Subject: Tracked firefighting water cannon robot

We supply equipment to industrial fire brigades. They need a radio-controlled water cannon on tracks that can go into warehouses and plant where a crew can't stand. We expect to sell 60 a year.

It must pass an 800 mm doorway. In any position it may be at most 1,100 mm long and 750 mm high. Four people lift it off the truck, so it may weigh 110 kg dry at most.

Water comes through a trailing hose at up to 10 bar. We need at least 13 L/s at the usual 8 bar, and a throw of 35 m. The operator must be able to aim in any direction, from 20 to 70 degrees above the horizontal, and change from a straight jet to fog. It has to hold its place alone on wet concrete; reckon with a friction of 0.4. Our hoses need a male snap coupling to JIS B 9911, size 75: tip 82 mm, neck 76 mm, bore 64 mm.

It should drive at 1 m/s, climb a wet 20 degree ramp without the hose, and cross a filled 75 mm hose. Its own filled hose drags with up to 400 N. If the radio link is lost, it must stop and stay put.

The electrics are 24 V, with at most 1,100 W installed. One charge must last two hours, most of them spent standing and spraying. It works outdoors from -20 to 60 °C, wet all over (IP65) and close to radiant heat, and may be parked in frost straight after use.

It will be built by a sheet-metal and machining shop that can't cut gears. Brigades service the robot themselves with hand tools.

**Design reasoning**

**1. What a wet floor can hold**

Recoil and grip decide more than anything else here. If the waterway takes about 1 bar of the 10, the jet leaves at √(2 × 900,000 / 1,000) = 42.4 m/s. A stream of 400 mm² then carries 17 L/s and pushes back with 17 × 42.4 = 720 N. I design the structure for 800 N.

With aluminium side plates on its tracks the robot would weigh about 91 kg. On wet concrete it could then pull only 0.4 × 897 = 359 N, and its hose drags with up to 400 N. So the plates are steel. They add 16 kg, which also helps to hold the jet, and bring the robot to 107 kg, or 1,053 N.

With the barrel at 17.5 degrees, 720 N would still need a friction of 687 / (1,053 + 217) = 0.54, so the robot would slide. At 45 degrees it needs 509 / (1,053 + 509) = 0.33. A spade would hold better, but it does nothing on concrete. A stream small enough to hold at 20 degrees would be about 291 mm² and give only 11 L/s at 8 bar. So a pressure transmitter lets the controller set the lowest angle: 17.5 degrees up to 5 bar, 35 at 7 bar and 45 at 10 bar. This costs the flat jet at full pressure.

**2. Aiming with the tracks**

A motorised turntable would aim more finely, but it adds a driven, sealed swivel under full water pressure. The tracks already turn the robot, so the barrel only tilts, in a slot 120 mm wide in the cover.

With the water off, a skid turn at a friction of 0.6 needs about 0.6 × 1,053 × 0.605 / 4 = 96 N m. That is 12 N m at each sprocket, against 27 N m rated. Under the full jet on wet concrete, holding at 45 degrees uses four fifths of the grip, and a turn would make the robot slide. So the controller blocks turns while the pressure transmitter reads over 1 bar. If the transmitter fails, the operator has to confirm that the water is off.

The hose inlet sits on a free swivel with 93 degrees of swing each way, so a turn doesn't wring the hose. Solid lugs end the swing and take 400 N × 0.209 m = 84 N m.

**3. Water through the tilt axis**

A large hose to the barrel would stiffen under pressure and fight the tilt drive. Rigid pipe of 60 mm bore runs down from the inlet, round the right side and in along the tilt axis. Its bends have a radius of 44 mm on a 74 mm pipe, too tight to bend from tube, so they are sand-cast in A356 and welded to turned 6061 pieces. The weldments are hard anodised inside and out.

At each swivel, 10 bar on a 65.1 mm bore gives 3.3 kN of end thrust. A stainless double-row angular contact bearing, 70 × 90 × 15, takes it. The O-rings run in stainless 316 liners. A drain valve under the lowest pipe opens below 0.3 bar and drains the waterway before it freezes, all but a puddle 3 mm deep in the barrel's elbow. Water also stays in front of the throat, about 14 mm deep at 45 degrees, and in the spray hoses, which dip below their manifold. The nozzle needs a drain path and the hoses a steady fall; neither is in the model yet.

**4. Tilting and holding the barrel**

The jet's line passes through the pivot, so recoil puts no moment on the gear. The barrel, nozzle and water, estimated at 8 kg and 0.28 m from the pivot, need 22 N m. The drive is rated at 50 N m: 3 N m × 60 at an efficiency of about 0.3.

A spur gear would need a brake. The single-start worm's lead angle of 4.8 degrees locks itself. The worm set is bought as a matched pair, because the shop can't make one. At 90 rpm the motor tilts the barrel at 9 degrees a second. A Hall switch and two magnets end the travel, and a pin in a slot backs them up.

**5. Metering and shaping the jet**

A 31 mm throat round a 14 mm stem leaves a ring 8.5 mm wide, or 601 mm². Its sharp edge and the baffle narrow the stream to about 400 mm². A strainer with 5 mm holes at the inlet stops whatever might jam there.

The baffle throws the water out as a cone. A sleeve slides 25 mm over it and turns the cone into a straight jet when forward. A 1,200 N actuator moves it in about 6 s. I estimate that it needs up to 1,060 N with poor seal friction, which is a thin margin.

**6. Track units that survive grit**

Each track is a toothed rubber belt, 70 mm wide, with cleats outside and guide horns inside. The horns run in grooves in every wheel and take the side load of turning. Plain friction drive would slip when wet.

- **Drive:** a 20:1 hollow-shaft gearbox sits on each sprocket's axis, and a 500 W brushless motor drives it at a right angle. A chain would allow a flatter floor, but it would need cleaning and tensioning. The shaft has its own bearings on both sides of the sprocket, so track tension bypasses the gearbox.
- **Pull:** 27 N m at a pitch radius of 71.3 mm gives 379 N a track, or 757 N together.
- **Holding:** the 4 N m motor brakes hold 80 N m at each sprocket.
- **Side plates:** these are 4.76 mm S355, for their weight. Grit will scrape them, so their paint goes over a zinc-rich primer.
- **Road wheels:** these are acetal on sealed stainless bearings, without springs. The idler isn't sprung either, so a stone in the teeth has to be cleared by reversing.

**7. An open hull with sealed units**

A sealed hull would need a seal round a moving barrel and a swinging hose. I let water in and out through 12 mm drains, and seal each electrical unit instead. The floor and sides are 1.9 mm S355. Two skids of 3.04 mm plate guard the gearboxes. Four 3 L/min spray nozzles wet the cover against radiant heat.

**8. Power, cables and fail-safe**

The 25.9 V, 34 Ah battery holds 881 Wh. It feeds the track drivers through an isolator, fuses and a contactor. The stop button drops the contactor, and the brakes fall. The receiver has a fail-safe. Leads plug into coded sockets on a die-cast control box. The actuator's cable runs down close beside the tilt axis so that the barrel can tilt.

**Making, at 60 a year**

- Hull, cover and battery tray: laser-cut, folded, and welded where fixed. No press tools are needed.
- Track side plates: laser-cut S355, then drilled and countersunk in a jig.
- Caps, spigots and nozzle pieces: turned, some then milled. Bearing seats beside welds are cut after welding.
- Sprockets and idlers: sawn from toothed pulley bar.
- Bought: raw castings for the elbows, tracks, gearmotors, worm set, actuator, bearings, seals, battery, drivers, switchgear, camera and radio.

**Assembly and service**

1. Weld and coat the hull, then bolt on the inner plates and cross tube.
2. Lower in the track drivers, bearing housings and gearmotors, and draw the drive shafts in from outside.
3. Set the sprocket and idler into the track on the bench and slide all three on together, because the belt can't pass the pulley flanges. Add the ramp shoe and road wheels, close with the outer plate and tension the track.
4. Fit the contactor and fuse box, then bolt in the pipework and tilt gear, built up on their own base.
5. Fit the battery, control box and leads, then the nose strip, cover, barrel, nozzle and coupling.

A track comes off in the reverse of step 3.

**Check against the brief**

- Doorway: met, 687 mm over the tensioner covers, against 800 mm.
- Length and height: met, 976 mm with the barrel lowest and 663 mm with it highest, against 1,100 and 750 mm.
- Mass: not shown yet. The parts add up to 107.3 kg, which leaves 2.7 kg for cables, paint and grease. These have to be added up before release; to be weighed.
- Flow: 15 L/s at 8 bar by calculation; to be tested, as more flow would also mean more recoil. Throw: to be tested.
- Elevation: the mechanism covers 17.5 to 77.5 degrees. **Missed** for a straight jet above 5 bar, where the lowest angle rises to 45 degrees. Would the buyer trade flow for angle? With a smaller throat, for 13 L/s at 8 bar, 20 degrees would need 463 / (1,053 + 169) = 0.38 at 8 bar, too near 0.4 to promise before a trial on wet concrete. At 10 bar it would need 579 / (1,053 + 211) = 0.46, so the lowest angle would still have to rise there. Until both are settled, the model keeps the 31 mm throat.
- Holding on wet concrete: to be tested. By calculation it needs a friction of at most 509 / (1,053 + 509) = 0.33 within those angles.
- Aim in any direction: the tracks turn the robot with the water off. **Missed** with the water on: under the full jet at 45 degrees on wet concrete a turn would make it slide, so the controller blocks turns above 1 bar. A trial has to show from which barrel angle they could be allowed. Aiming freely under the jet would take a motorised turntable, so the buyer has to say whether shutting the water off to turn will do.
- Jet to fog: to be tested, because of the actuator's margin. If it stalls, a stronger, slower actuator has to replace it.
- Coupling: made to the given sizes; to be gauged on a hose.
- Speed: met, 150 rpm × 56 teeth × 8 mm = 1.1 m/s, against 1 m/s.
- Wet ramp: to be tested. It needs a friction of 0.36, close to the 0.4 available. The pull, 360 N, is well within the motors' 757 N.
- Hose drag: to be tested. The motors manage 400 N, and wet concrete gives a grip of 0.4 × 1,053 = 421 N. That is only 5% above the need, so a pull with a filled hose must confirm it. If the tracks slip here or on the ramp, their cleats need a rubber with more grip.
- Crossing a filled hose: to be tested, square on. The tracks ride over the hose and lift the hull with them. Half the weight, 527 N, presses a 70 mm belt onto a hose at 8 bar over a strip 527 / (0.8 × 70) = 9.4 mm wide, which flattens it by about 6 mm. The skids sit 31 mm above the tracks' underside, the cross tube 59 mm and the floor 70 mm, so all stay clear. A hose under about 2 bar gives way further and may rub on the skids, so the trial must include one; if it chafes, the skids' edges need rounding.
- Lost radio link: the drives stop and the brakes hold; to be tested.
- Installed power: the motors and actuator add up to 1,070 W. The electronics and the coils of contactor and brakes have 30 W left; to be measured. The contactor takes 5 W and the 5 V supply another 5 W, so each brake must stay under 10 W. The gearmotors' supplier has to confirm that before release. The battery's 100 W heating mat runs only off the charger, so it isn't in this sum. With it, 1,070 + 100 = 1,170 W would be installed, which is over the limit, so the buyer has to say whether it counts.
- Two hours: 2.2 h by calculation at a mean 400 W; to be tested at -20 °C, where the battery gives less. Lithium-ion cells give perhaps 70% there, or 1.5 h, so the battery has a 100 W heating mat in its case, which the charger feeds before use. Left on through a whole charge, the mat would overheat the cells. So the battery's protection board reads the thermistor, switches the mat off at 10 °C and lets the cells charge only above 0 °C. From -20 to 10 °C its 6.5 kg take about 6.5 × 1,000 × 30 / 100 = 1,950 s, or 33 minutes, and longer with the losses. The test must also show whether that warmth lasts two hours in the open hull; if not, the battery needs an insulating jacket. Continuous full power lasts only about 50 minutes.
- IP65, temperature, frost and radiant heat: to be tested, frost only once the nozzle and spray hoses drain.
- Service with hand tools: a track comes off with hex keys and spanners; the rest is to be tried.

design.py (build123d, millimetres) builds the pieces and their assembly, and ends with product, the parts list, where each made piece names the folder of its shop programs. Its other words: bodies: what moves as one, the first standing still; joins: how the copies of a body hold; joints: a tree, each at 0 in the pose drawn; stops: copies that meet at the end of a range; couples: gears, screws, belts and cables; rolls: how it runs on the floor; cables: drawn only; order: each copy with the way it comes from, and how far; show: about six seconds of the product at work; along: threaded on before the wire is fixed; carries: the load of its use; yearly: how many are made in a year; spec: the ratings, loads, sizes and flows of such a product; drives: what moves each axis; tools: tool points with their payload. Part 1 of 4:

FILE: design.py
"""Tracked firefighting water cannon robot. +x is forward, -y is its right side."""
from functools import cache
from math import acos, asin, atan, atan2, cos, degrees, dist, hypot, pi, radians, sin, sqrt, tan

from build123d import *


# Stock sheet and plate
THIN, HULL_T, PEDESTAL_T, PLATE_T, THICK, BASE_T, SHOE_T = 1.52, 1.9, 3.04, 4.76, 6.35, 7.94, 19.05
PITCH = {3: 0.5, 4: 0.7, 5: 0.8, 6: 1, 8: 1.25, 10: 1.5, 12: 1.75}
CLEAR = {3: 3.4, 4: 4.5, 5: 5.5, 6: 6.6, 8: 9, 10: 11}
CLINCH = {5: (6.4, 8.7, 2), 6: (8.7, 11, 4)}  # shank, body, height
PIN_HOLE, G_QUARTER = 5.97, (13.16, 1.337)  # reamed tight for a 6 m6 pin; G 1/4
SHAFT_FIT, ACETAL_FIT = 0.01, 0.2  # interference of a bearing on its shaft, and in a plastic wheel that may reach 60 C
B6002, B6004, B6201, B6205, B61814, B3814 = (15, 32, 9), (20, 42, 12), (12, 32, 10), (25, 52, 15), (70, 90, 10), (70, 90, 15)  # bore, outside, width
HARD_COAT = 0.025  # what hard anodising adds to a diameter

# Track units; places in the side view are (x, z)
HULL_Y, FRAME_Y = 232, 325
TRACK_Y, PLATE_OUT = (HULL_Y + FRAME_Y) / 2, (FRAME_Y - HULL_Y) / 2
PLATE_IN = PLATE_OUT - PLATE_T
SPROCKET, IDLER, PLATE_NOSE = (-370, 82.5), (367.4, 229), (375, 233)
BELT_W, BELT_TEETH, CLEATS, PULLEY_TEETH, BELT_PITCH = 70, 250, 50, 56, 8  # HTD 8M
PITCH_R = PULLEY_TEETH * BELT_PITCH / 2 / pi
PULLEY_R, TIP_R, BACK_R, CLEAT_R, PLATE_R = 70.6, 67.5, 75.5, 82.5, 73
TOOTH_R, GROOVE_R, CLEAT_FOOT, CLEAT_TOP = 2.4, 2.6, 9, 6
PULLEY_W, FLANGE_OD, FLANGE_ID, FLANGE_T, FLANGE_BOLT_R, WINDOW_D, WINDOW_R = 72, 150, 106, 3.04, 60, 32, 42
HORN_L, HORN_W, HORN_H, HORN_TAPER = 22, 11.5, 7, 12  # the track's guide horns, which stand HORN_H above its teeth
HORN_GROOVE, HORN_ROOM, RELIEF_R = 12, 8.5, 52  # their groove, which in the pulleys opens into the windows and lets dirt out
TREAD_Z = CLEAT_R - TIP_R
LOOP_MIDDLE = (150, 140)  # here the track's loop is wide enough for a flanged pulley to go in sideways
SMALL_WHEELS, MAIN_WHEEL, CORNER_WHEEL = [(-254, 40), (115, 40)], (-101, 87), (235, 47)
ROAD_WHEELS = [*SMALL_WHEELS, MAIN_WHEEL, CORNER_WHEEL]
WHEEL_W, MAIN_RIM_W, AXLE_END = 76, 36, 12
WHEEL_SPACER_D, WHEEL_SPACER_L = 20, 3.5  # it passes a road wheel's side load from the bearing's inner ring to the plate or the hub cap
CAP_T, CAP_BOSS, CAP_SPIGOT = 8, 4, 24
REAR_CAP, MAIN_CAP, SMALL_CAP = (70, 42, 28), (86, 60, 36), (50, 26, 19)  # flange, boss, radius of the screws
REAR_SPIGOT, HOUSING_SPIGOT, HOUSING_D, HOUSING_T, DRIVE_BOLT_R = 48, 54, 90, 22, 37
MOTOR_TILT = 20  # the track motors rise from their gearboxes, clear of the floor
SHAFT_D, SEAL, KEY_W, KEY_H, KEY_DEEP, DRIVE_KEY_L, GEARBOX_W = 25, (35, 47, 7), 8, 7, 4, 56, 80  # DIN 6885 keys
HULL_IN = PLATE_OUT + HULL_T
GEARBOX_FACE = HULL_IN + HOUSING_T
OUTER_BEARING = 40
TIE_BARS, TIE_D, BOSS_D, BOSS_T = [(-263, 157), (-186, 44), (8, 212), (52, 44), (281, 265), (329, 115)], 16, 22, 3
TIE_NECK, TIE_NECK_L = 11, 14  # the horns pass here
HANDLES, HANDLE_W, HANDLE_H, HANDLE_DEEP, HANDLE_RIVETS = [(-233, 115), (173, 199)], 104, 54, 24, 124
LABEL, LABEL_W, LABEL_H, LABEL_T, LABEL_EDGE = (28, 125), 142, 100, 0.76, 5
SHOE_SCREWS, RAMP_SCREW = [(-170, 177), (-121, 152)], (306, 89)
SHOE_GAP, RAMP_FROM, RAMP_TO, RAMP_DEEP, RAMP_W = 0.5, 55, 141, 32, 2 * PLATE_IN - 0.3
HULL_BOLTS = [(-270, 115), (-190, 95), (30, 105), (60, 190), (200, 210)]
CROSS_TUBE, CROSS_D, CROSS_WALL, CROSS_FLANGE, CROSS_BOLT_R = (238, 97), 76.2, 3, 102, 24
TENSION_ANGLE, TENSION_BACK, TENSION_ON = 28.5, 16, 14
HAT_FROM, HAT_TO, HAT_FLANGE, HAT_BASE, HAT_TOP, HAT_H, HAT_BEND, HAT_CORNER = -104, 40, 76, 52, 40, 18.5, 4, 4
HAT_SCREWS = [(s, v) for s in (-87, 23) for v in (-32, 32)]
BLOCK_H, SLIDE_L, SLIDE_W, FIXED_AT, FIXED_L, FIXED_SCREWS, TENSION_Z, SPANNER_WINDOW = 15, 30, 32, -54, 16, 22, 8, (40, 32)

# Hull and cover; on the sloping deck u runs forward and w up
DECK_Z, DECK_ANGLE = 244.5, 9.7
DECK = Plane((0, 0, DECK_Z), x_dir=(cos(radians(DECK_ANGLE)), 0, sin(radians(DECK_ANGLE))), z_dir=(-sin(radians(DECK_ANGLE)), 0, cos(radians(DECK_ANGLE))))
DECK_REAR, DECK_FRONT, NOSE_U, NOSE_H, LIP_W = -386, 297, 299, 48, 27
FLOOR_Z, TAIL_X, TAIL_Z, TAIL_DROP, FLOOR_FRONT, BOW_X, BOW_Z = 70, -422, 135, 26, 139, 250, 185  # the floor clears a brick
GUARD_T, GUARD_Z, GUARD_Y, GUARD_KNEE, GUARD_HEEL = 3.04, 31, 118, -360, 60  # a skid under each gearbox, beside the track; its heel's angle
CHANNEL_Y, CHANNEL_FROM, CHANNEL_TO, CHANNEL = 40, -350, 134, (30, 15)  # two channels stiffen the floor and carry the battery clear of it
INSIDE_Y, FLOOR_TOP = HULL_Y - HULL_T, FLOOR_Z + HULL_T
NOTCH_W, NOTCH_DEEP, NOSE_SCREW_Y, NOSE_SCREW_W = 112, 25, 139, -23
CAMERA, BOSS_FACE, CAMERA_BOSS_D, CAMERA_D, CAMERA_L = (-88, 215), 311, 42, 24, 40
BOSS_BORE, BOSS_THREAD, BOSS_TAIL = 17, 25, 13  # the camera's plug, 15 across, passes the bore
COVER_REAR, COVER_FRONT, COVER_Y, COVER_LEAN, FLANGE_Y = -356, 267, 206, 18, 231
TOP_REAR, TOP_FRONT = (-246, 156), (187, 122)
TOP_FALL = degrees(atan((TOP_REAR[1] - TOP_FRONT[1]) / (TOP_FRONT[0] - TOP_REAR[0])))
SLOT_Y, SLOT_WIDE, SLOT_END, SLOT_FLARE = 60, 104, 211, 398  # the last two from the top's rear edge
BUTTON_AT, BUTTON_Y, LAMP_AT, LAMP_Y = 396, 126, 356, 129
SPRAYS = [(-235, 133), (169, 102)]
BULGE_U, BULGE_L, BULGE_H = 16, 156, 64
SCREW_Y, FRONT_SCREW_U, REAR_SCREW_U = 219, 283, -372
COVER_SCREWS = [*[(u, s * SCREW_Y) for s in (-1, 1) for u in (-326, -211, -96, 124, 240)], *[(FRONT_SCREW_U, y) for y in (-175, -95, 114, 175)],
                *[(REAR_SCREW_U, y) for y in (-175, -60, 60, 175)]]
SPARE_NUT = (FRONT_SCREW_U + 2, 96)
DRAINS, DRAIN_D = [*[(x, y) for x in (80, -80, -205) for y in (-190, 0, 190)], (-390, 0)], 12
GUARD_DRAINS = [(-378, s * 30) for s in (-1, 1)]

# Waterway, of aluminium pipe and castings
PIVOT_X, PIVOT_Z, ELEVATION, LOWEST, HIGHEST = 135, 268, 57.5, 17.5, 77.5
RISER_X, INLET_Z, INLET_BEND, INLET_OD, INLET_ID, INLET_END = -18, 459, 72, 86, 70, 83
COLLAR_D, COLLAR_H, RETAINER_T, SWIVEL_BOLT_R, SWIVEL_BOLTS, PLUGS = 114, 50, 6, 51, (30, 150, 210, 330), (6, 30)
INLET_BEARING, RIB_W, RIB_H, RIB_TO = 10, 16, 3.5, 38  # from the collar's face
COLLAR_Z = INLET_Z - INLET_BEND - COLLAR_H
PIPE_OD, PIPE_ID, BEND_R, RETURN_AT = 74, 60, 44, 115
RISER_TOP, RETURN_Y = PIVOT_Z + BEND_R, -RETURN_AT - BEND_R
ROOT_FACE, BEVEL, WELD_STOCK = 1.5, 30, 0.4  # the pipes' butt welds; the stock is cut from the seats after welding
DRAIN_VALVE, DRAIN_VALVE_L, DRAIN_OUTLET, WEEP_W, WEEP_DEEP = ((RISER_X + PIVOT_X) / 2, RETURN_Y), 30, DRAINS[0], 5, 2
SPIGOT_BORE, TAIL_D, TAIL_BORE, RING_THREAD, RING_OD, RING_T, LIP_D = 54, 64.8, 65.1, 68, 78, 7, 82
LINER_OD, LINER_L, LINER_FIT, LINER_AT, O_RING_AT = 70, 10, 0.07, RING_T + 1, 12  # the last two from the ring nut's face
SWING, LUG_FROM, LUG_TO, LUG_R, LUG_W, BAND_R = 93, 10, 18, 56, 22, 42  # two lugs on the spigot end the hose's swing
STOP_SPAN, STOP_H, STOP_R = 18, 8, 48  # degrees, height and inner radius of the retainer's solid lug that meets them; the hose's 84 N m press its face with 29 MPa
BAND_END, NIPPLE_END, COUPLING_FACE, PUSH_END, TIP_FROM, TIP_END = 99, 117, 134, 176, 191, 209
KNURL_FROM, KNURLS, KNURL_DEEP = 86, 135, 0.4  # the nipple's band
COUPLING_OD, NIPPLE_THREAD, SNAP_THREAD = 94, 84, 72
SNAP_TIP, SNAP_D, SNAP_BORE, PUSH_OD = 82, 76, 64, 100  # male snap (Machino) coupling, JIS B 9911, size 75
GASKET_T, GASKET_SET = 2, 1.7
STRAINER_RIM, STRAINER_T, STRAINER_L, STRAINER_HOLE = 71, 1, 80, 5  # what passes its holes passes the nozzle

# Elevation gear, measured outward from the middle plane
# A matched worm set with a throated wheel: its teeth bear along lines, with about 280 MPa at 50 N m, and its lead angle of 4.8 degrees locks itself
MODULE, WHEEL_TEETH, WORM_PD, WORM_L, WORM_HUB, PRESSURE_ANGLE = 2, 60, 24, 36, 18, 20
LEAD, WHEEL_PITCH_R = pi * MODULE, MODULE * WHEEL_TEETH / 2
WORM_DROP = WHEEL_PITCH_R + WORM_PD / 2
CASE_FROM, CASE_TO, CASE_R, CASE_HALF, CASE_FOOT, POCKET_R, POCKET_TO = 52, 98, 76, 68, 108, 64, 82
BEARING_1, WHEEL_FROM, BEARING_2, WORM_AT = 50, 65, 81, 73
CASE_BOLT_R, FLANGE_SCREW_R, FLANGE_SCREWS, SEAL_FLANGE_T, SENSOR_R = 70, 51, (60, 120, 240, 300), 8, 51
SENSOR_LEAD = 5.5  # the limit switch trips this many degrees before a magnet is in line with it
WORM_FRONT, WORM_PIN, WORM_SET, MOTOR_PLATE, MOTOR_PLATE_SCREWS, MOTOR_BOLT_R = 30, 24, -52, (50, 42), (40, 32), 17.5
CASE_FEET = [(x, a) for x in (-45, 45) for a in (62, 88)]
BASE_TOP = PIVOT_Z - CASE_FOOT
PEDESTAL_Z, PEDESTAL_REAR, PEDESTAL_FRONT, PEDESTAL_H, PEDESTAL_SKIRT = BASE_TOP - BASE_T, -82, 194, 20, 28
BASE_BOLTS = [(-64, -112), (55, -112), (176, -132), (55, 52), (176, 52)]
SADDLE_Y, SADDLE_W, SADDLE_FOOT, BRANCH_Y = -96, 74, 46, -74
SADDLE_HOLES = [(-22, -35), (22, -35)]
SADDLE_SCREWS = [(RISER_X + x, SADDLE_Y + y) for x, y in SADDLE_HOLES]

# Barrel and nozzle, measured along the jet from the elevation axis
G_THREAD = (75.18, 2.309)  # G 2 1/2
BARREL_FROM, BARREL_SEAT, RING_TO, BARREL_TO, BARREL_OD, RING_OD_LOW = 78, 98, 103, 184, 76, 98
NUT_FROM, NUT_TO, NUT_OD, UNION_THREAD, LUGS, FLUTE_DEEP, FLUTE_SPAN, FLUTE_CUTTER = 164, 194, 108, 92, 10, 3, 12, 9.5
BODY_FROM, BODY_FLANGE, BODY_TO, BODY_OD, SPIDER_D, SPIDER_T = BARREL_TO + GASKET_SET, 190, 339, 84, 68, 12
BRACKET_FROM, BRACKET_TO, BRACKET_OD, BRACKET_EAR, BRACKET_FLOOR, BRACKET_SINK = 196, 214, 94, 40, 8, 4
SLEEVE_FROM, SLEEVE_STEP, SLEEVE_CONE, SLEEVE_FLARE, SLEEVE_BAND, SLEEVE_TO = 257, 296, 308, 345, 362, 380
SLEEVE_NECK, SLEEVE_OD, SLEEVE_RIM, SLEEVE_MOUTH, STROKE, GUIDE_AT, SEAL_AT = 104, 124, 132, 112, 25, 287, 300
SLEEVE_BORE, SEAL_GROOVE, GUIDE_RINGS, GUIDE_RING_W, GUIDE_RING_T = 84.4, (81, 2.7), (260, 333), 4, 1.55  # guide rings to ISO 10766
GUIDE_GROOVE = 87.2  # the rings run free between the anodised faces
SLEEVE_ENTRY, LEAD_IN_AT, LEAD_IN = 85.4, 292, 15  # the O-ring passes free under the guide screw's hole, and a cone to ISO 3601-2 then squeezes it
SPRAY_ANGLE, GUIDE_W, OVERRUN = 120, 6.2, 1  # the cone that leaves the baffle; the sleeve, when forward, turns it into a straight jet
# The throat meters the water: a ring 8.5 wide round the stem, whose sharp edge narrows the stream to 400 mm2, for 15 L/s at 8 bar and under 800 N of recoil at 10 bar.
# Past it the way is 7 wide or more, so a 6 mm ball passes the nozzle in every pattern
JET_D, JET_FROM, JET_TO, JET_THREAD, JET_RIM, JET_RIM_T, JET_PINS = 31, 305, 325, 66, 72, 3, (25, 5)  # the last: radius and size of the spanner's holes
BAFFLE_FROM, BAFFLE_TO, BAFFLE_D, BAFFLE_NOSE, STEM_D, STEM_HOLE, STEM_STEP = 331, 397, 68, 17, 14, 14.29, 382
STEM_FROM, STEM_TO = BODY_FROM - 13, BAFFLE_TO + 5.5
ACTUATOR_R, ACTUATOR_ANGLE, ACTUATOR_D, ACTUATOR_TO, ROD_R, POST_AT, POST_D, POST_PIN, POST_FIT = 82, 33, 36, 280, 72, 325, 14, 12, 0.035
OUTLET_ANGLE, OUTLET_Z, OUTLET_R = 64, 16, 22  # the actuator's socket

# Electrics
BATTERY_X, BATTERY_L, BATTERY_W, BATTERY_H, PAD_T, PAD_SET, STRAP_W = -205, 170, 228, 135, 6, 4, 50
STRAP_HOLES, TRAY_Z = [(s * (BATTERY_L / 2 + 19), y) for s in (-1, 1) for y in (-CHANNEL_Y, CHANNEL_Y)], FLOOR_TOP + CHANNEL[1]
STRAP_SCREWS = [(BATTERY_X + x, y) for x, y in STRAP_HOLES]
DRIVERS, DRIVER_SIZE, DRIVER_SCREWS = [(45, -108), (45, 108)], (130, 90, 36), (112, 72)
CONTACTOR, CONTACTOR_SIZE, FUSE, FUSE_SIZE, UNIT_EAR, UNIT_FOOT = (130, -174), (50, 44, 62), (-15, -174), (80, 54, 42), 8, 4  # on the pedestal, clear of run-off
ISOLATOR, SOCKET, ANTENNA = (-70, 110), (25, 110), (-20, 110)
ISOLATOR_D, ISOLATOR_BACK, ISOLATOR_END, ISOLATOR_STEM, ISOLATOR_STUDS, ISOLATOR_KEY = 44, 32, 48, 14, [(-12, 0), (12, 0)], 12  # it lies behind the tail, with two M8 studs under boots
BOX_AT, BOX_SIZE, BOX_WALL, BOX_EARS, BOX_LID = (45, 140), (180, 120, 58), 4, (196, 104), 4
BOARD_SIZE, BOARD_HOLES, BOARD_X, BOARD_Z, BOARD_T = (110, 84), (100, 74), 12, 10, 1.6
SOCKETS, SIDE_SOCKETS, SOCKET_Z, PLUG_L = (-30, 0, 30), (-30, 0, 30, 60), 34, 46
PLUGS_AT = {"supply": (-46, -23), "contactor": (-46, -6), "receiver": (-46, 9), "drivers": (-27, 35), "elevation": (-25, -33), "limit": (0, -33), "pressure": (12, -33),
            "actuator": (27, -33), "camera": (47, -20), "power button": (47, -1), "stop button": (47, 20)}  # on the board


# ---------------------------------------------------------------- features that many pieces share
def polar(r, angle, about=(0, 0)):
    return about[0] + r * cos(radians(angle)), about[1] + r * sin(radians(angle))


def ring_of(r, count, first=0, about=(0, 0)):
    return [polar(r, first + k * 360 / count, about) for k in range(count)]


def corners(a, b, about=(0, 0)):
    return [(about[0] + i * a / 2, about[1] + j * b / 2) for i in (-1, 1) for j in (-1, 1)]


def polygon(plane, points):
    with BuildSketch(plane) as s:
        Polygon(*points, align=None)
    return s.sketch


def disc(plane, d, places=((0, 0),)):
    with BuildSketch(plane) as s:
        with Locations(*places):
            Circle(d / 2)
    return s.sketch


def oblong(plane, a, b, r=0, at=(0, 0)):
    with BuildSketch(plane) as s:
        with Locations(at):
            RectangleRounded(a, b, r) if r else Rectangle(a, b)
    return s.sketch


def hexagon(plane, across_flats):
    with BuildSketch(plane) as s:
        RegularPolygon(across_flats / 2, 6, major_radius=False)
    return s.sketch


def slot(plane, length, width, at=(0, 0), angle=0):
    with BuildSketch(plane) as s:
        with Locations(at):
            SlotOverall(length, width, rotation=angle)
    return s.sketch


def arc_slots(plane, r, span, width, count=1, first=0):
    with BuildSketch(plane) as s:
        for k in range(count):
            SlotArc(Edge.make_circle(r, start_angle=-span / 2, end_angle=span / 2).rotate(Axis.Z, first + k * 360 / count), width)
    return s.sketch


def half_section(*points, plane=Plane.XZ):
    """The half section of a turned piece: (r, z), or (r, z, c) for a corner with a chamfer of c."""
    out = []
    for before, p, after in zip((points[-1], *points), points, (*points[1:], points[0])):
        here = Vector(p[:2])
        out += [here + (Vector(q[:2]) - here).normalized() * p[2] for q in (before, after)] if len(p) > 2 else [here]
    return polygon(plane, out)


def chain(runs):
    """A closed outline of lines (two points) and arcs (three)."""
    straight = lambda q: dist(q[0], q[-1]) > sum(map(dist, q, q[1:])) - 1e-6
    return Wire([Edge.make_line(q[0], q[-1]) if straight(q) else Edge.make_three_point_arc(*q) for q in runs])


def ring_section(bore, od, z0, z1, c=0.3):
    return half_section((bore / 2, z0, c), (od / 2, z0, c), (od / 2, z1, c), (bore / 2, z1, c))


def drill(plane, places, d, depth):
    extrude(disc(plane, d, places), -depth, mode=Mode.SUBTRACT)


def tap(plane, places, d, depth):
    """Blind threads; the tap drill goes two pitches further."""
    drill(plane, places, d, depth)
    drill(plane, places, round(d - PITCH[d] + 0.01, 1), depth + 2 * PITCH[d])


def countersink(plane, places, d, depth):
    """For ISO 10642 heads."""
    drill(plane, places, CLEAR[d], depth)
    for p in places:
        revolve(polygon(Plane(plane.from_local_coords(p), plane.x_dir, -plane.y_dir), [(0, 0), (1.12 * d, 0), (d / 2, -0.62 * d), (0, -0.62 * d)]),
                Axis(plane.from_local_coords(p), plane.z_dir), mode=Mode.SUBTRACT)


def bore_seat(plane, d, depth):
    """A bore at the plane's origin, with its lead-in."""
    revolve(polygon(Plane(plane.origin, plane.x_dir, -plane.y_dir), [(0, 0), (d / 2 + 0.5, 0), (d / 2, -0.5), (d / 2, -depth), (0, -depth)]), Axis(plane.origin, plane.z_dir), mode=Mode.SUBTRACT)


def radial(angle, r, z):
    """A plane on a round piece's skin, facing outward."""
    return Plane((*polar(r, angle), z), x_dir=(0, 0, 1), z_dir=(*polar(1, angle), 0))


def folded(plane, points, t, *radii):
    """The section of a strip of thickness t that lies to the left of the line, bent to an inside radius: one for all bends, or one each."""
    p = [Vector(q) for q in points]
    ways = [(b - a).normalized() for a, b in zip(p, p[1:])]
    left = [Vector(-w.Y, w.X) for w in ways]
    with BuildSketch(plane) as s:
        with BuildLine():
            for off in (0, t):
                at = p[0] + left[0] * off
                for k in range(1, len(p) - 1):
                    turn = atan2(ways[k - 1].cross(ways[k]).Z, ways[k - 1].dot(ways[k]))
                    back = (radii[(k - 1) % len(radii)] + (t if turn > 0 else 0)) * tan(abs(turn) / 2)
                    start, end = p[k] - ways[k - 1] * back + left[k - 1] * off, p[k] + ways[k] * back + left[k] * off
                    Line(at, start)
                    TangentArc(start, end, tangent=ways[k - 1])
                    at = end
                Line(at, p[-1] + left[-1] * off)
            Line(p[0], p[0] + left[0] * t)
            Line(p[-1], p[-1] + left[-1] * t)
        make_face()
    return s.sketch


def edge_of(plane, a, b):
    """The plane of a panel, set on its edge from a to b, with y pointing off the panel (the edge's left)."""
    a, b = plane.from_local_coords(a), plane.from_local_coords(b)
    return Plane(a, x_dir=b - a, z_dir=plane.z_dir)


def bend(edge, angle, t, r, x0, x1):
    """Adds a bend along an edge of sheet that lies under its plane; a positive angle folds down. Gives the plane of the flange beyond."""
    axis = Axis(edge.from_local_coords((0, 0, -t - r if angle > 0 else r)), edge.x_dir * (-1 if angle > 0 else 1))
    revolve(oblong(Plane(edge.from_local_coords((x0, 0, -t / 2)), edge.x_dir, edge.y_dir), x1 - x0, t, at=((x1 - x0) / 2, 0)), axis, abs(angle))
    return Plane(axis.position + (edge.origin - axis.position).rotate(axis_through_origin(axis), abs(angle)), edge.x_dir, edge.z_dir.rotate(axis_through_origin(axis), abs(angle)))


def axis_through_origin(axis):
    return Axis((0, 0, 0), axis.direction)


def on_deck(u, w):
    p = DECK.from_local_coords((u, 0, w))
    return p.X, p.Z


def on_tensioner(s, v=0):
    return polar(v, TENSION_ANGLE + 90, polar(s, TENSION_ANGLE, IDLER))


def tangent_angle(a, ra, b, rb):
    """The direction from the centres to a run that goes anticlockwise from wheel a to wheel b."""
    return degrees(atan2(b[1] - a[1], b[0] - a[0]) - acos((ra - rb) / dist(a, b)))


def mirrored(part, plane):
    with BuildPart() as p:
        add(part)
        mirror(about=plane, mode=Mode.REPLACE)
    return p.part


# ---------------------------------------------------------------- hull
LIP_TOP = -THIN
NOSE_TOP = LIP_TOP - 2 * HULL_T
NOSE_WALL = NOSE_U - HULL_T
CHIN_Z = on_deck(NOSE_WALL, -NOSE_H)[1] - (on_deck(NOSE_WALL, -NOSE_H)[0] - BOW_X) * tan(radians(DECK_ANGLE))
BELLY_LINE = [(TAIL_X, FLOOR_Z), (FLOOR_FRONT, FLOOR_Z), (BOW_X, BOW_Z), (BOW_X, CHIN_Z), on_deck(NOSE_WALL, -NOSE_H), on_deck(NOSE_WALL, NOSE_TOP)]
GUARD_DEEP, GUARD_W = FLOOR_Z - GUARD_Z, INSIDE_Y - GUARD_Y
GUARD_LINE = [(TAIL_X, FLOOR_Z), (TAIL_X + GUARD_DEEP / tan(radians(GUARD_HEEL)), GUARD_Z), (GUARD_KNEE, GUARD_Z), (GUARD_KNEE + GUARD_DEEP / tan(radians(MOTOR_TILT)), FLOOR_Z)]
TAIL_LINE = [on_deck(DECK_REAR + LIP_W, LIP_TOP), on_deck(DECK_REAR, LIP_TOP), on_deck(DECK_REAR, -TAIL_DROP), (TAIL_X, TAIL_Z), (TAIL_X, FLOOR_TOP)]
NOSE = Plane(DECK.from_local_coords((NOSE_U, 0, 0)), x_dir=(0, 1, 0), z_dir=DECK.x_dir)
TAIL = Plane((TAIL_X, 0, 0), x_dir=(0, -1, 0), z_dir=(-1, 0, 0))
BOW = Plane((BOW_X, 0, 0), x_dir=(0, 1, 0), z_dir=(1, 0, 0))
FLOOR = Plane.XY.offset(FLOOR_TOP)
NOTCH_R = (NOTCH_W**2 / 4 + NOTCH_DEEP**2) / (2 * NOTCH_DEEP)
NOSE_SCREWS = [(s * NOSE_SCREW_Y, NOSE_SCREW_W) for s in (-1, 1)]
FLOOR_SCREWS = [p for d in DRIVERS for p in corners(*DRIVER_SCREWS, d)]
UNIT_SCREWS = [(x + s * (size[0] / 2 + UNIT_EAR), y) for (x, y), size in ((CONTACTOR, CONTACTOR_SIZE), (FUSE, FUSE_SIZE)) for s in (-1, 1)]
DRIVE_BOLTS = ring_of(DRIVE_BOLT_R, 4, 45 + MOTOR_TILT, SPROCKET)
BOX_SCREWS = corners(*BOX_EARS, BOX_AT)


def make_hull_belly():
    with BuildPart() as p:
        extrude(folded(Plane.XZ, BELLY_LINE, HULL_T, 1.5 * HULL_T), INSIDE_Y, both=True)
        for side in (-1, 1):  # the gearboxes hang through these
            extrude(oblong(FLOOR, 2 * (GUARD_LINE[-1][0] - TAIL_X), 2 * GUARD_W, at=(TAIL_X, side * INSIDE_Y)), -HULL_T, mode=Mode.SUBTRACT)
        drill(NOSE, [(0, NOTCH_R - NOTCH_DEEP)], 2 * NOTCH_R, 3 * HULL_T)
        drill(NOSE, NOSE_SCREWS, CLINCH[6][0], 3 * HULL_T)
        drill(BOW, [CAMERA], BOSS_THREAD + 0.5, HULL_T)
        drill(FLOOR, DRAINS, DRAIN_D, HULL_T)
        drill(FLOOR, FLOOR_SCREWS, CLEAR[5], HULL_T)
    return p.part


def make_gearbox_guard():
    with BuildPart() as p:
        extrude(folded(Plane.XZ, GUARD_LINE, GUARD_T, 1.5 * GUARD_T), GUARD_W / 2, both=True)
        drill(Plane.XY.offset(GUARD_Z + GUARD_T), GUARD_DRAINS, DRAIN_D, GUARD_T)
    return p.part


def make_guard_cheek():  # it closes the guard's inner side
    with BuildPart() as p:
        extrude(polygon(Plane.XY, GUARD_LINE), HULL_T)
    return p.part


def make_floor_rib():
    half, high = CHANNEL[0] / 2, CHANNEL[1]
    with BuildPart() as p:
        extrude(folded(Plane.YZ.offset(CHANNEL_FROM), [(half, 0), (half, high), (-half, high), (-half, 0)], HULL_T, HULL_T), CHANNEL_TO - CHANNEL_FROM)
        drill(Plane.XY.offset(high), [(x, 0) for x, y in STRAP_SCREWS if y > 0], CLINCH[5][0], HULL_T)
    return p.part


def make_hull_tail():
    with BuildPart() as p:
        extrude(folded(Plane.XZ, TAIL_LINE, HULL_T, HULL_T), INSIDE_Y, both=True)
        drill(DECK.offset(LIP_TOP), [s for s in COVER_SCREWS if s[0] == REAR_SCREW_U], CLINCH[5][0], HULL_T)
        drill(TAIL, [ISOLATOR, SOCKET], 22.3, HULL_T)
        drill(TAIL, [ANTENNA], 8.3, HULL_T)
    return p.part


@cache
def make_hull_side_right():
    wall = Plane.XZ.offset(HULL_Y)
    u0, u1, relief, r = DECK_REAR + LIP_W + 3, NOSE_U - LIP_W - 1, 2.5, 1.5 * HULL_T
    root, flat_lip = LIP_TOP - r - HULL_T, LIP_W - r - HULL_T
    top = [(NOSE_WALL, NOSE_TOP), (u1 + relief, NOSE_TOP), (u1 + relief, root - relief), (u1, root - relief), (u1, root),
           (u0, root), (u0, root - relief), (u0 - relief, root - relief), (u0 - relief, LIP_TOP)]
    with BuildPart() as p:
        extrude(polygon(wall, [*GUARD_LINE, *BELLY_LINE[1:-1], *[on_deck(*q) for q in top], *TAIL_LINE[1:-1]]), -HULL_T)
        lip = bend(edge_of(wall, on_deck(u0, root), on_deck(u1, root)), 90, HULL_T, r, 0, u1 - u0)
        extrude(oblong(lip, u1 - u0, flat_lip, at=((u1 - u0) / 2, flat_lip / 2)), -HULL_T)
        drill(DECK.offset(LIP_TOP), [s for s in COVER_SCREWS if s[1] == -SCREW_Y], CLINCH[5][0], HULL_T)
        drill(wall, [SPROCKET], HOUSING_SPIGOT + 0.4, HULL_T)
        drill(wall, HULL_BOLTS + DRIVE_BOLTS, CLEAR[8], HULL_T)
    return p.part


def make_hull_side_left():
    return mirrored(make_hull_side_right(), Plane.XZ)


def make_nose_strip():
    line = [on_deck(NOSE_U, -NOSE_H), on_deck(NOSE_U, LIP_TOP), on_deck(NOSE_U - LIP_W, LIP_TOP)]
    with BuildPart() as p:
        extrude(folded(Plane.XZ, line, HULL_T, HULL_T), HULL_Y - 0.5, both=True)
        drill(NOSE, [(0, NOTCH_R - NOTCH_DEEP)], 2 * NOTCH_R, HULL_T)
        extrude(oblong(NOSE, NOTCH_W, 2 * (HULL_T - NOSE_TOP)), -LIP_W, mode=Mode.SUBTRACT)
        drill(NOSE, NOSE_SCREWS, CLEAR[6], HULL_T)
        drill(DECK.offset(LIP_TOP), [s for s in COVER_SCREWS if s[0] == FRONT_SCREW_U] + [SPARE_NUT], CLINCH[5][0], HULL_T)
    return p.part


def make_pedestal():
    line = [(PEDESTAL_FRONT, -PEDESTAL_H), (PEDESTAL_FRONT, 0), (PEDESTAL_REAR, 0), (PEDESTAL_REAR, -PEDESTAL_SKIRT)]
    with BuildPart() as p:
        extrude(folded(Plane.XZ, line, PEDESTAL_T, 2 * PEDESTAL_T), INSIDE_Y, both=True)
        drill(Plane.XY, BASE_BOLTS, CLINCH[6][0], PEDESTAL_T)
        drill(Plane.XY, BOX_SCREWS + UNIT_SCREWS, CLINCH[5][0], PEDESTAL_T)
        drill(Plane.XY, [DRAIN_VALVE], DRAIN_D, PEDESTAL_T)
    return p.part


STRAP_FOOT, STRAP_H, FOOT_L, FOOT_W = BATTERY_L / 2 + 28, BATTERY_H + PAD_SET, 18, 2 * CHANNEL_Y + 20


def make_battery_tray():
    half = BATTERY_W / 2 + 1 + THIN
    with BuildPart() as p:
        extrude(folded(Plane.YZ, [(-half, 22), (-half, 0), (half, 0), (half, 22)], THIN, THIN), BATTERY_L / 2 - 10, both=True)
        extrude(oblong(Plane.XY, 2 * STRAP_FOOT, FOOT_W, 4), THIN)
        drill(Plane.XY.offset(THIN), STRAP_HOLES, CLEAR[5] + 0.5, THIN)
    return p.part


def make_battery_strap():
    half = BATTERY_L / 2 + 1
    with BuildPart() as p:
        extrude(folded(Plane.XZ, [(-STRAP_FOOT, 0), (-half, 0), (-half, STRAP_H), (half, STRAP_H), (half, 0), (STRAP_FOOT, 0)], THIN, THIN), STRAP_W / 2, both=True)
        for s in (-1, 1):
            extrude(oblong(Plane.XY, FOOT_L, FOOT_W, 4, (s * (STRAP_FOOT - FOOT_L / 2), 0)), THIN)
        drill(Plane.XY.offset(THIN), STRAP_HOLES, CLEAR[5] + 1.5, THIN)
    return p.part


def make_battery_pad():
    with BuildPart() as p:
        extrude(oblong(Plane.XY, BATTERY_L - 20, STRAP_W - 4, 3), PAD_T)
    return p.part


def make_cross_tube():
    with BuildPart() as p:
        extrude(disc(Plane.XY, CROSS_D), HULL_Y - THICK, both=True)
        extrude(disc(Plane.XY, CROSS_D - 2 * CROSS_WALL), HULL_Y, both=True, mode=Mode.SUBTRACT)
    return p.part


def make_cross_flange():
    with BuildPart() as p:
        extrude(disc(Plane.XY, CROSS_FLANGE), -THICK)
        drill(Plane.XY, ring_of(CROSS_BOLT_R, 3), 6, THICK)
        drill(Plane.XY, [(0, 0)], 12, THICK)
    return p.part


def make_camera_boss():
    length, r, bore, thread = BOSS_FACE - BOW_X, CAMERA_BOSS_D / 2, BOSS_BORE / 2, BOSS_THREAD / 2
    with BuildPart() as p:
        revolve(half_section((bore, -BOSS_TAIL, 0.5), (thread, -BOSS_TAIL, 1), (thread, -2.5), (thread - 1.1, -2.5), (thread - 1.1, 0), (r, 0, 1), (r, length, 1.5), (CAMERA_D / 2 + 0.05, length, 0.5),
                             (CAMERA_D / 2 + 0.05, length - CAMERA_L), (bore, length - CAMERA_L)), Axis.Z)
    return p.part


# ---------------------------------------------------------------- cover, drawn on the deck
def wall_y(w):
    return COVER_Y - w * tan(radians(COVER_LEAN))


COVER_TOP = Plane((TOP_REAR[0], 0, TOP_REAR[1]), x_dir=(cos(radians(TOP_FALL)), 0, -sin(radians(TOP_FALL))), z_dir=(sin(radians(TOP_FALL)), 0, cos(radians(TOP_FALL))))


def cover_wall(side, u, w):
    return Plane((u, side * wall_y(w), w), x_dir=(1, 0, 0), z_dir=(0, side * cos(radians(COVER_LEAN)), sin(radians(COVER_LEAN))))


def trimmed(plane, points, backs):
    """A panel's outline, from its sharp corners, with each edge set back."""
    p = [plane.to_local_coords(q) for q in points]
    ways = [(b - a).normalized() for a, b in zip(p, p[1:] + p[:1])]
    lines = [(a + Vector(w.Y, -w.X) * back, w) for a, w, back in zip(p, ways, backs)]
    out = [a + v * ((b - a).cross(w).Z / v.cross(w).Z) for (a, v), (b, w) in zip(lines[-1:] + lines, lines)]
    return [(q.X, q.Y) for q in out]


def make_cover():
    t, r, relief, seam = THIN, 2 * THIN, 0.6, 1.9
    top = [Vector(u, s * wall_y(w), w) for (u, w), s in ((TOP_REAR, -1), (TOP_REAR, 1), (TOP_FRONT, 1), (TOP_FRONT, -1))]
    base = [Vector(u, s * COVER_Y, 0) for u, s in ((COVER_REAR, -1), (COVER_REAR, 1), (COVER_FRONT, 1), (COVER_FRONT, -1))]
    walls = [Plane(top[k], x_dir=top[(k + 1) % 4] - top[k], z_dir=(top[(k + 1) % 4] - top[k]).cross(base[k] - top[k])) for k in range(4)]
    folds = [w.z_dir.get_angle(COVER_TOP.z_dir) for w in walls]
    backs = [(r + t) * tan(radians(a / 2)) for a in folds]
    lid = trimmed(COVER_TOP, top, backs)
    with BuildPart() as p:
        extrude(polygon(COVER_TOP, lid), -t)
        for k, wall in enumerate(walls):  # rear, left, front, right; the side walls lap the others at the welded corners
            n, foot_angle, lap = (k + 1) % 4, wall.z_dir.get_angle(Vector(0, 0, 1)), 0 if k % 2 else seam
            panel = trimmed(wall, [base[k], base[n], top[n], top[k]], [r * tan(radians(foot_angle / 2)), lap, backs[k], lap])
            extrude(polygon(wall, panel), -t)
            edge = edge_of(COVER_TOP, lid[k], lid[n])
            bend(edge, folds[k], t, r, relief, dist(lid[k], lid[n]) - relief)
            flange = bend(edge_of(wall, panel[0], panel[1]), -foot_angle, t, r, relief, dist(panel[0], panel[1]) - relief)
            if k % 2:
                y0, y1 = flange.origin.Y, FLANGE_Y * (2 - k)
                extrude(polygon(Plane.XY, [(DECK_REAR, y0), (DECK_FRONT, y0), (DECK_FRONT, y1), (DECK_REAR, y1)]), -t)
            else:
                u0, u1, y = flange.origin.X, DECK_FRONT if k else DECK_REAR, COVER_Y + r * tan(radians(45 - COVER_LEAN / 2)) - 0.3
                extrude(polygon(Plane.XY, [(u0, -y), (u1, -y), (u1, y), (u0, y)]), -t)
        front = lid[2][0]
        with BuildSketch(COVER_TOP):
            with BuildLine():
                Polyline((SLOT_END, SLOT_Y), (SLOT_FLARE, SLOT_Y), (front - 6, SLOT_WIDE), (front, SLOT_WIDE), (front, -SLOT_Y), (SLOT_END, -SLOT_Y))
                ThreePointArc((SLOT_END, -SLOT_Y), (SLOT_END - SLOT_Y, 0), (SLOT_END, SLOT_Y))
            make_face()
        extrude(amount=-t, mode=Mode.SUBTRACT)
        extrude(oblong(Plane.YZ.offset(TOP_FRONT[0] - 5), SLOT_Y + SLOT_WIDE, 400, at=((SLOT_WIDE - SLOT_Y) / 2, 0)), 150, mode=Mode.SUBTRACT)
        drill(Plane.XY, COVER_SCREWS, CLEAR[5] + 0.5, t)
        drill(COVER_TOP, [(BUTTON_AT, s * BUTTON_Y) for s in (-1, 1)], 22.3, t)
        drill(COVER_TOP, [(LAMP_AT, s * LAMP_Y) for s in (-1, 1)], 8.3, t)
        for side in (-1, 1):
            for spray in SPRAYS:
                drill(cover_wall(side, *spray), [(0, 0)], 13.5, t)
            extrude(oblong(cover_wall(side, BULGE_U, BULGE_H / 2 + 2), BULGE_L - 12, BULGE_H - 18, 5), -t, mode=Mode.SUBTRACT)
    return p.part


def make_bulge():
    """Drawn for the right side, about its middle."""
    t, lean, half = THIN, radians(COVER_LEAN), BULGE_L / 2 - 2 * THIN
    face = Plane((0, -FLANGE_Y + 0.5, 0), x_dir=(1, 0, 0), z_dir=(0, -cos(lean), sin(lean)))
    back = 2 * t * tan((pi / 2 - lean) / 2)
    foot, high, deep = t * tan(lean), BULGE_H / cos(lean) - back, FLANGE_Y - 0.5 - COVER_Y
    side_deep = deep * cos(lean) - 2 * t
    with BuildPart() as p:
        extrude(polygon(face, [(-half, foot), (half, foot), (half, high), (-half, high)]), -t)
        roof = bend(edge_of(face, (-half, high), (half, high)), 90 - COVER_LEAN, t, t, 0, 2 * half)
        extrude(oblong(roof, 2 * half, deep - back - foot, at=(half, (deep - back - foot) / 2)), -t)
        for s in (-1, 1):
            low, up = (s * half, 2 * t * tan(lean)), (s * half, high)
            end = bend(edge_of(face, *((low, up) if s < 0 else (up, low))), 90, t, t, 0, high - low[1])
            outline = [(0, 0), (high - low[1], 0), (high - low[1] + side_deep * tan(lean), side_deep), (side_deep * tan(lean) + 3, side_deep), polar(-3, 90 - COVER_LEAN, (side_deep * tan(lean), side_deep))]
            extrude(polygon(end, [(x if s < 0 else high - low[1] - x, y) for x, y in outline]), -t)
    return p.part


# ---------------------------------------------------------------- side plates, drawn flat; +z is away from the hull
BELT_WHEELS = [(SPROCKET, TIP_R), (CORNER_WHEEL, CORNER_WHEEL[1] - TREAD_Z), (IDLER, TIP_R)]
RUNS = [tangent_angle(*BELT_WHEELS[k], *BELT_WHEELS[(k + 1) % 3]) for k in range(3)]  # ground, ramp, top
FIXED_HOLES = [on_tensioner(FIXED_AT, s * FIXED_SCREWS / 2) for s in (-1, 1)]
CROSS_BOLTS = ring_of(CROSS_BOLT_R, 3, 90, CROSS_TUBE)
CAPS = [(SPROCKET, REAR_CAP), (MAIN_WHEEL, MAIN_CAP), *[(at, SMALL_CAP) for at in (*SMALL_WHEELS, CORNER_WHEEL)]]
CAP_SCREWS = [q for at, cap in CAPS for q in ring_of(cap[2], 3, 90, at)]
RIVETS = [(x + s * HANDLE_RIVETS / 2, z) for x, z in HANDLES for s in (-1, 1)]
LABEL_RIVETS = corners(LABEL_W - 2 * LABEL_EDGE, LABEL_H - 2 * LABEL_EDGE, LABEL)
PLATE_FACE, PLATE_BACK = Plane.XY.offset(PLATE_T), Plane((0, 0, 0), x_dir=(1, 0, 0), z_dir=(0, 0, -1))


def plate_outline():
    rounds = [(SPROCKET, PLATE_R), (CORNER_WHEEL, CORNER_WHEEL[1] - CLEAT_R + PLATE_R), (PLATE_NOSE, PLATE_R)]
    edges, inset = [tangent_angle(*rounds[k], *rounds[(k + 1) % 3]) for k in range(3)], (1.5, 1.5, 0)
    with BuildSketch() as s:
        Polygon(*[polar(rounds[j % 3][1] - inset[k], edges[k], rounds[j % 3][0]) for k in range(3) for j in (k, k + 1)], align=None)
        for at, r in rounds:
            with Locations(at):
                Circle(r)
        with Locations(polar((TENSION_ON - TENSION_BACK) / 2, TENSION_ANGLE, IDLER)):
            SlotCenterToCenter(TENSION_ON + TENSION_BACK, B6004[0] + 0.4, rotation=TENSION_ANGLE, mode=Mode.SUBTRACT)
        with Locations(on_tensioner(FIXED_AT - FIXED_L / 2 - SPANNER_WINDOW[0] / 2)):  # room for the spanner
            RectangleRounded(*SPANNER_WINDOW, 2.5, rotation=TENSION_ANGLE, mode=Mode.SUBTRACT)
        with Locations(*[on_tensioner(*q) for q in HAT_SCREWS]):
            Circle(4 / 2, mode=Mode.SUBTRACT)
    return s.sketch


def from_behind(places):
    return [(x, -z) for x, z in places]


@cache
def make_inner_plate_right():
    with BuildPart() as p:
        extrude(plate_outline(), PLATE_T)
        drill(PLATE_FACE, [SPROCKET], HOUSING_SPIGOT + 0.2, PLATE_T)
        drill(PLATE_FACE, HULL_BOLTS + DRIVE_BOLTS, CLEAR[8], PLATE_T)
        drill(PLATE_FACE, CROSS_BOLTS, CLEAR[6], PLATE_T)
        drill(PLATE_FACE, ROAD_WHEELS, AXLE_END + 0.1, PLATE_T)
        countersink(PLATE_FACE, FIXED_HOLES, 5, PLATE_T)
        countersink(PLATE_BACK, from_behind(TIE_BARS), 6, PLATE_T)
        countersink(PLATE_BACK, from_behind([*SHOE_SCREWS, RAMP_SCREW]), 5, PLATE_T)
    return p.part


def make_inner_plate_left():
    return mirrored(make_inner_plate_right(), Plane.XY)


@cache
def outer_plate():
    with BuildPart() as p:
        extrude(plate_outline(), PLATE_T)
        drill(PLATE_FACE, [SPROCKET], REAR_SPIGOT + 0.2, PLATE_T)
        drill(PLATE_FACE, ROAD_WHEELS, CAP_SPIGOT + 0.2, PLATE_T)
        drill(PLATE_FACE, CAP_SCREWS, 4, PLATE_T)
        drill(PLATE_FACE, TIE_BARS, CLEAR[8], PLATE_T)
        drill(PLATE_FACE, RIVETS, 4.2, PLATE_T)
        for at in HANDLES:
            extrude(oblong(Plane.XY, HANDLE_W, HANDLE_H, 5, at), PLATE_T, mode=Mode.SUBTRACT)
        countersink(PLATE_BACK, from_behind(FIXED_HOLES), 5, PLATE_T)
        countersink(PLATE_FACE, SHOE_SCREWS, 5, PLATE_T)
    return p.part


def make_outer_plate_right():
    with BuildPart() as p:
        add(outer_plate())
        drill(PLATE_FACE, LABEL_RIVETS, 3.1, PLATE_T)
    return p.part


def make_outer_plate_left():
    return mirrored(outer_plate(), Plane.XY)


def make_data_plate():
    with BuildPart() as p:
        extrude(oblong(Plane.XY, LABEL_W, LABEL_H, 1.5), -LABEL_T)
        drill(Plane.XY, corners(LABEL_W - 2 * LABEL_EDGE, LABEL_H - 2 * LABEL_EDGE), 3.1, LABEL_T)
    return p.part

def make_handle_pocket():
    """Its ears lie on z = 0, against the plate; the tongues of its flaps reach into the window, whose edge takes the lift."""
    t, half, high = THIN, HANDLE_W / 2 - 1, HANDLE_H / 2 - 2 * THIN - 0.2
    flap, tongue = HANDLE_DEEP - t - 0.2, HANDLE_DEEP - t + PLATE_T - 1
    ear = HANDLE_RIVETS / 2 + 7
    line = [(ear, 0), (half, 0), (half, -HANDLE_DEEP), (-half, -HANDLE_DEEP), (-half, 0), (-ear, 0)]
    back = Plane((0, 0, -HANDLE_DEEP - t), x_dir=(1, 0, 0), z_dir=(0, 0, -1))
    with BuildPart() as p:
        extrude(folded(Plane.XZ, line, t, t), high, both=True)
        for s in (-1, 1):
            wall = bend(edge_of(back, (-s * (half - t), s * high), (s * (half - t), s * high)), 90, t, t, 0.5, 2 * (half - t) - 0.5)
            extrude(oblong(wall, 2 * half, flap, at=(half - t, flap / 2)), -t)
            extrude(oblong(wall, HANDLE_W - 12, tongue, 2, (half - t, tongue / 2)), -t)
        drill(Plane.XY, [(s * HANDLE_RIVETS / 2, 0) for s in (-1, 1)], 4.2, t)
    return p.part


def make_tensioner_cover():
    t, half = THIN, (HAT_TO - HAT_FROM) / 2 - 2 * THIN
    base, top = HAT_BASE / 2, HAT_TOP / 2
    middle = (HAT_FROM + HAT_TO) / 2
    roof = Plane((middle, 0, HAT_H), x_dir=(1, 0, 0))
    line = [(HAT_FLANGE / 2, t), (base, t), (top, HAT_H), (-top, HAT_H), (-base, t), (-HAT_FLANGE / 2, t)]
    relief = HAT_BEND + 0.5
    with BuildPart() as p:
        extrude(folded(Plane.YZ.offset(middle), line, t, t, HAT_BEND, HAT_BEND, t), half, both=True)
        fillet([e for e in p.edges().filter_by(Axis.Z) if abs(e.center().Y) > HAT_FLANGE / 2 - 0.1], HAT_CORNER)
        for s in (-1, 1):
            end = bend(edge_of(roof, (s * half, s * top), (s * half, -s * top)), 90, t, t, relief, HAT_TOP - relief)
            extrude(polygon(end, [(1, 0), (HAT_TOP - 1, 0), (top + base - 1, HAT_H - 2 * t - 0.3), (top - base + 1, HAT_H - 2 * t - 0.3)]), -t)
        drill(Plane.XY.offset(t), HAT_SCREWS, CLEAR[4], t)
    return p.part


def make_slide_block():
    top = Plane.XY.offset(BLOCK_H)
    with BuildPart() as p:
        extrude(oblong(Plane.XY, SLIDE_L, SLIDE_W), BLOCK_H)
        bore_seat(PLATE_BACK, B6004[0] + 0.1, 5)
        countersink(top, [(0, 0)], 6, BLOCK_H)
    return p.part


def make_fixed_block():
    with BuildPart() as p:
        extrude(oblong(Plane.XY, FIXED_L, SLIDE_W), BLOCK_H)
        drill(Plane.YZ.offset(FIXED_L / 2), [(0, TENSION_Z)], 8, FIXED_L)
        drill(PLATE_BACK, [(0, s * FIXED_SCREWS / 2) for s in (-1, 1)], 5, BLOCK_H)
    return p.part


def hub_cap(sizes, *inside):
    """Its flange stands on z = 0; inside: the spigot and its bore."""
    flange, boss, screws = sizes
    face = Plane.XY.offset(CAP_T)
    with BuildPart() as p:
        revolve(half_section((0, CAP_T + CAP_BOSS), (boss / 2, CAP_T + CAP_BOSS, 1), (boss / 2, CAP_T), (flange / 2, CAP_T, 1), (flange / 2, 0), *inside), Axis.Z)
        drill(face, ring_of(screws, 3), CLEAR[4], CAP_T)
        drill(face, ring_of(screws, 3), 7.5, 4.6)
    return p.part


AXLE_SEAT = [(CAP_SPIGOT / 2, 0), (CAP_SPIGOT / 2, -PLATE_T, 0.5), (AXLE_END / 2 + 0.025, -PLATE_T, 0.5), (AXLE_END / 2 + 0.025, 4), (0, 4)]


def make_small_cap():
    return hub_cap(SMALL_CAP, *AXLE_SEAT)


def make_main_cap():
    return hub_cap(MAIN_CAP, *AXLE_SEAT)


def make_rear_cap():
    z0, z1 = OUTER_BEARING - PLATE_OUT, OUTER_BEARING + B6004[2] + 0.5 - PLATE_OUT
    return hub_cap(REAR_CAP, (REAR_SPIGOT / 2, 0), (REAR_SPIGOT / 2, z0, 0.5), (B6004[1] / 2 - 0.01, z0, 0.5), (B6004[1] / 2 - 0.01, z1), (17, z1), (17, z1 + 1), (0, z1 + 1))


def make_tie_bar():
    with BuildPart() as p:
        side = [(0, PLATE_IN), (TIE_D / 2, PLATE_IN, 0.5), (TIE_D / 2, TIE_NECK_L / 2), (TIE_NECK / 2, TIE_NECK_L / 2)]
        revolve(half_section(*side, *[(q[0], -q[1], *q[2:]) for q in reversed(side)]), Axis.Z)
        tap(Plane.XY.offset(PLATE_IN), [(0, 0)], 8, 16)
        tap(PLATE_BACK.offset(PLATE_IN), [(0, 0)], 6, 14)
    return p.part


def make_tie_boss():
    with BuildPart() as p:
        revolve(half_section((CLEAR[8] / 2, 0), (BOSS_D / 2, 0), (BOSS_D / 2, BOSS_T, 1), (CLEAR[8] / 2, BOSS_T)), Axis.Z)
    return p.part


def run_frame(run):
    """On the tips of the teeth where a straight run of the track starts: x along the run, y away from the track."""
    at, r = BELT_WHEELS[run]
    return Plane((*polar(r, RUNS[run], at), 0), x_dir=(*polar(1, RUNS[run] + 90), 0))


def ski(plane, start, end, deep):
    with BuildSketch(plane) as s:
        Polygon(*[(along, SHOE_GAP + down) for along, down in ((start, 5), (start + 16, 0), (end - 16, 0), (end, 5), *deep)], align=None)
        fillet(s.vertices(), 4)
    return s.sketch


def make_upper_shoe():
    with BuildPart() as p:
        extrude(ski(run_frame(2), 390, 600, [(600, 16), (565, 22), (525, 58), (480, 58), (390, 18)]), SHOE_T)
        drill(PLATE_BACK, from_behind(SHOE_SCREWS), 5, SHOE_T)
    return p.part


RAMP_BAR, RAMP_THREAD = (tuple(run_frame(1).to_local_coords(Vector(q)))[:2] for q in (TIE_BARS[-1], RAMP_SCREW))
RAMP_BORE, RAMP_THREAD_L = TIE_D + 0.1, 17


def ramp_outline():
    return ski(Plane.XY, RAMP_FROM, RAMP_TO, [(RAMP_TO, RAMP_DEEP), (RAMP_FROM, RAMP_DEEP)])


def make_ramp_shoe():  # from plate to plate, on a tie bar; tapped at both ends, so that it serves either side
    with BuildPart() as p:
        extrude(ramp_outline(), RAMP_W / 2, both=True)
        extrude(oblong(Plane.YZ, 2 * HORN_ROOM, HORN_GROOVE), RAMP_TO, mode=Mode.SUBTRACT)
        bore_seat(Plane((*RAMP_BAR, RAMP_W / 2)), RAMP_BORE, RAMP_W)
        bore_seat(Plane((*RAMP_BAR, -RAMP_W / 2), z_dir=(0, 0, -1)), RAMP_BORE, 1)
        tap(Plane.XY.offset(RAMP_W / 2), [RAMP_THREAD], 5, RAMP_THREAD_L)
        tap(PLATE_BACK.offset(RAMP_W / 2), from_behind([RAMP_THREAD]), 5, RAMP_THREAD_L)
    return p.part


# ---------------------------------------------------------------- wheels and track, about the track's middle plane
def road_wheel(*outside):
    """outside: the contour from one face to the tread."""
    half, seat = WHEEL_W / 2, WHEEL_W / 2 - B6002[2]
    r, tread = (B6002[1] - ACETAL_FIT) / 2, outside[-1][0]
    side = [(12, seat), (r, seat), (r, half, 0.5), *outside, (tread, HORN_GROOVE / 2), (tread - HORN_ROOM, HORN_GROOVE / 2)]
    with BuildPart() as p:
        revolve(half_section(*side, *[(q[0], -q[1], *q[2:]) for q in reversed(side)]), Axis.Z)
    return p.part


def make_small_wheel():
    return road_wheel((SMALL_WHEELS[0][1] - TREAD_Z, WHEEL_W / 2, 1))


def make_corner_wheel():
    return road_wheel((CORNER_WHEEL[1] - TREAD_Z, WHEEL_W / 2, 1))


def make_main_wheel():
    return road_wheel((24, WHEEL_W / 2, 1), (24, MAIN_RIM_W / 2), (MAIN_WHEEL[1] - TREAD_Z, MAIN_RIM_W / 2, 2))


def make_wheel_axle():
    collar, shoulder, r = WHEEL_W / 2 - B6002[2], PLATE_IN - 0.2, (B6002[0] + SHAFT_FIT) / 2
    side = [(0, PLATE_OUT - 0.3), (AXLE_END / 2, PLATE_OUT - 0.3, 0.5), (AXLE_END / 2, shoulder), (r, shoulder, 0.4), (r, collar), (9, collar)]
    with BuildPart() as p:
        revolve(half_section(*side, *[(q[0], -q[1], *q[2:]) for q in reversed(side)]), Axis.Z)
    return p.part


def make_idler_axle():
    collar, end, r = PULLEY_W / 2 - B6004[2], PLATE_OUT + 4.5, B6004[0] / 2
    side = [(0, end), (r, end, 0.5), (r, collar), (12.5, collar)]
    with BuildPart() as p:
        revolve(half_section(*side, *[(q[0], -q[1], *q[2:]) for q in reversed(side)]), Axis.Z)
        for face in (Plane.XY, PLATE_BACK):
            tap(face.offset(end), [(0, 0)], 6, 12)
    return p.part


def spacer(bearing, outside, length):
    with BuildPart() as p:
        revolve(ring_section(bearing[0] + 0.1, outside, 0, length), Axis.Z)
    return p.part


def make_idler_spacer():
    return spacer(B6004, 26, PLATE_IN - PULLEY_W / 2)


def make_wheel_spacer():
    return spacer(B6002, WHEEL_SPACER_D, WHEEL_SPACER_L)


def make_shaft_spacer():
    with BuildPart() as p:
        revolve(half_section((B6004[0] / 2 + 0.05, 0, 0.3), (17, 0), (17, 3), (13, 3), (13, OUTER_BEARING - PULLEY_W / 2), (B6004[0] / 2 + 0.05, OUTER_BEARING - PULLEY_W / 2, 0.3)), Axis.Z)
    return p.part


GROOVE_AT = TIP_R + GROOVE_R - 0.4


@cache
def pulley_blank():
    """HTD 8M pulley bar, with lightening holes, the horns' groove and the flanges' threads."""
    with BuildPart() as p:
        with BuildSketch():
            Circle(PULLEY_R)
            with PolarLocations(GROOVE_AT + 2, PULLEY_TEETH):
                SlotCenterToCenter(4, 2 * GROOVE_R, mode=Mode.SUBTRACT)
            with PolarLocations(WINDOW_R, 6, 30):
                Circle(WINDOW_D / 2, mode=Mode.SUBTRACT)
        extrude(amount=PULLEY_W / 2, both=True)
        revolve(oblong(Plane.XZ, PULLEY_R, HORN_GROOVE, at=(RELIEF_R + PULLEY_R / 2, 0)), Axis.Z, mode=Mode.SUBTRACT)
        for face in (Plane.XY, PLATE_BACK):
            tap(face.offset(PULLEY_W / 2), ring_of(FLANGE_BOLT_R, 3), 4, 8)
    return p.part


def keyway(bore):
    return oblong(Plane.XY, bore / 2 + KEY_H - KEY_DEEP + 0.3, KEY_W + 0.04, at=((bore / 2 + KEY_H - KEY_DEEP + 0.3) / 2, 0))


def make_sprocket():
    half, r = PULLEY_W / 2, SHAFT_D / 2 + 0.015
    with BuildPart() as p:
        add(pulley_blank())
        revolve(half_section((0, -half), (r + 0.5, -half), (r, -half + 0.5), (r, half - 0.5), (r + 0.5, half), (0, half)), Axis.Z, mode=Mode.SUBTRACT)
        extrude(keyway(SHAFT_D), half, both=True, mode=Mode.SUBTRACT)
    return p.part


def make_idler():
    half, r = PULLEY_W / 2, B6004[1] / 2 - 0.01
    side = [(0, half), (r + 0.5, half), (r, half - 0.5), (r, half - B6004[2]), (17, half - B6004[2])]
    with BuildPart() as p:
        add(pulley_blank())
        revolve(half_section(*side, *[(a, -b) for a, b in reversed(side)]), Axis.Z, mode=Mode.SUBTRACT)
    return p.part
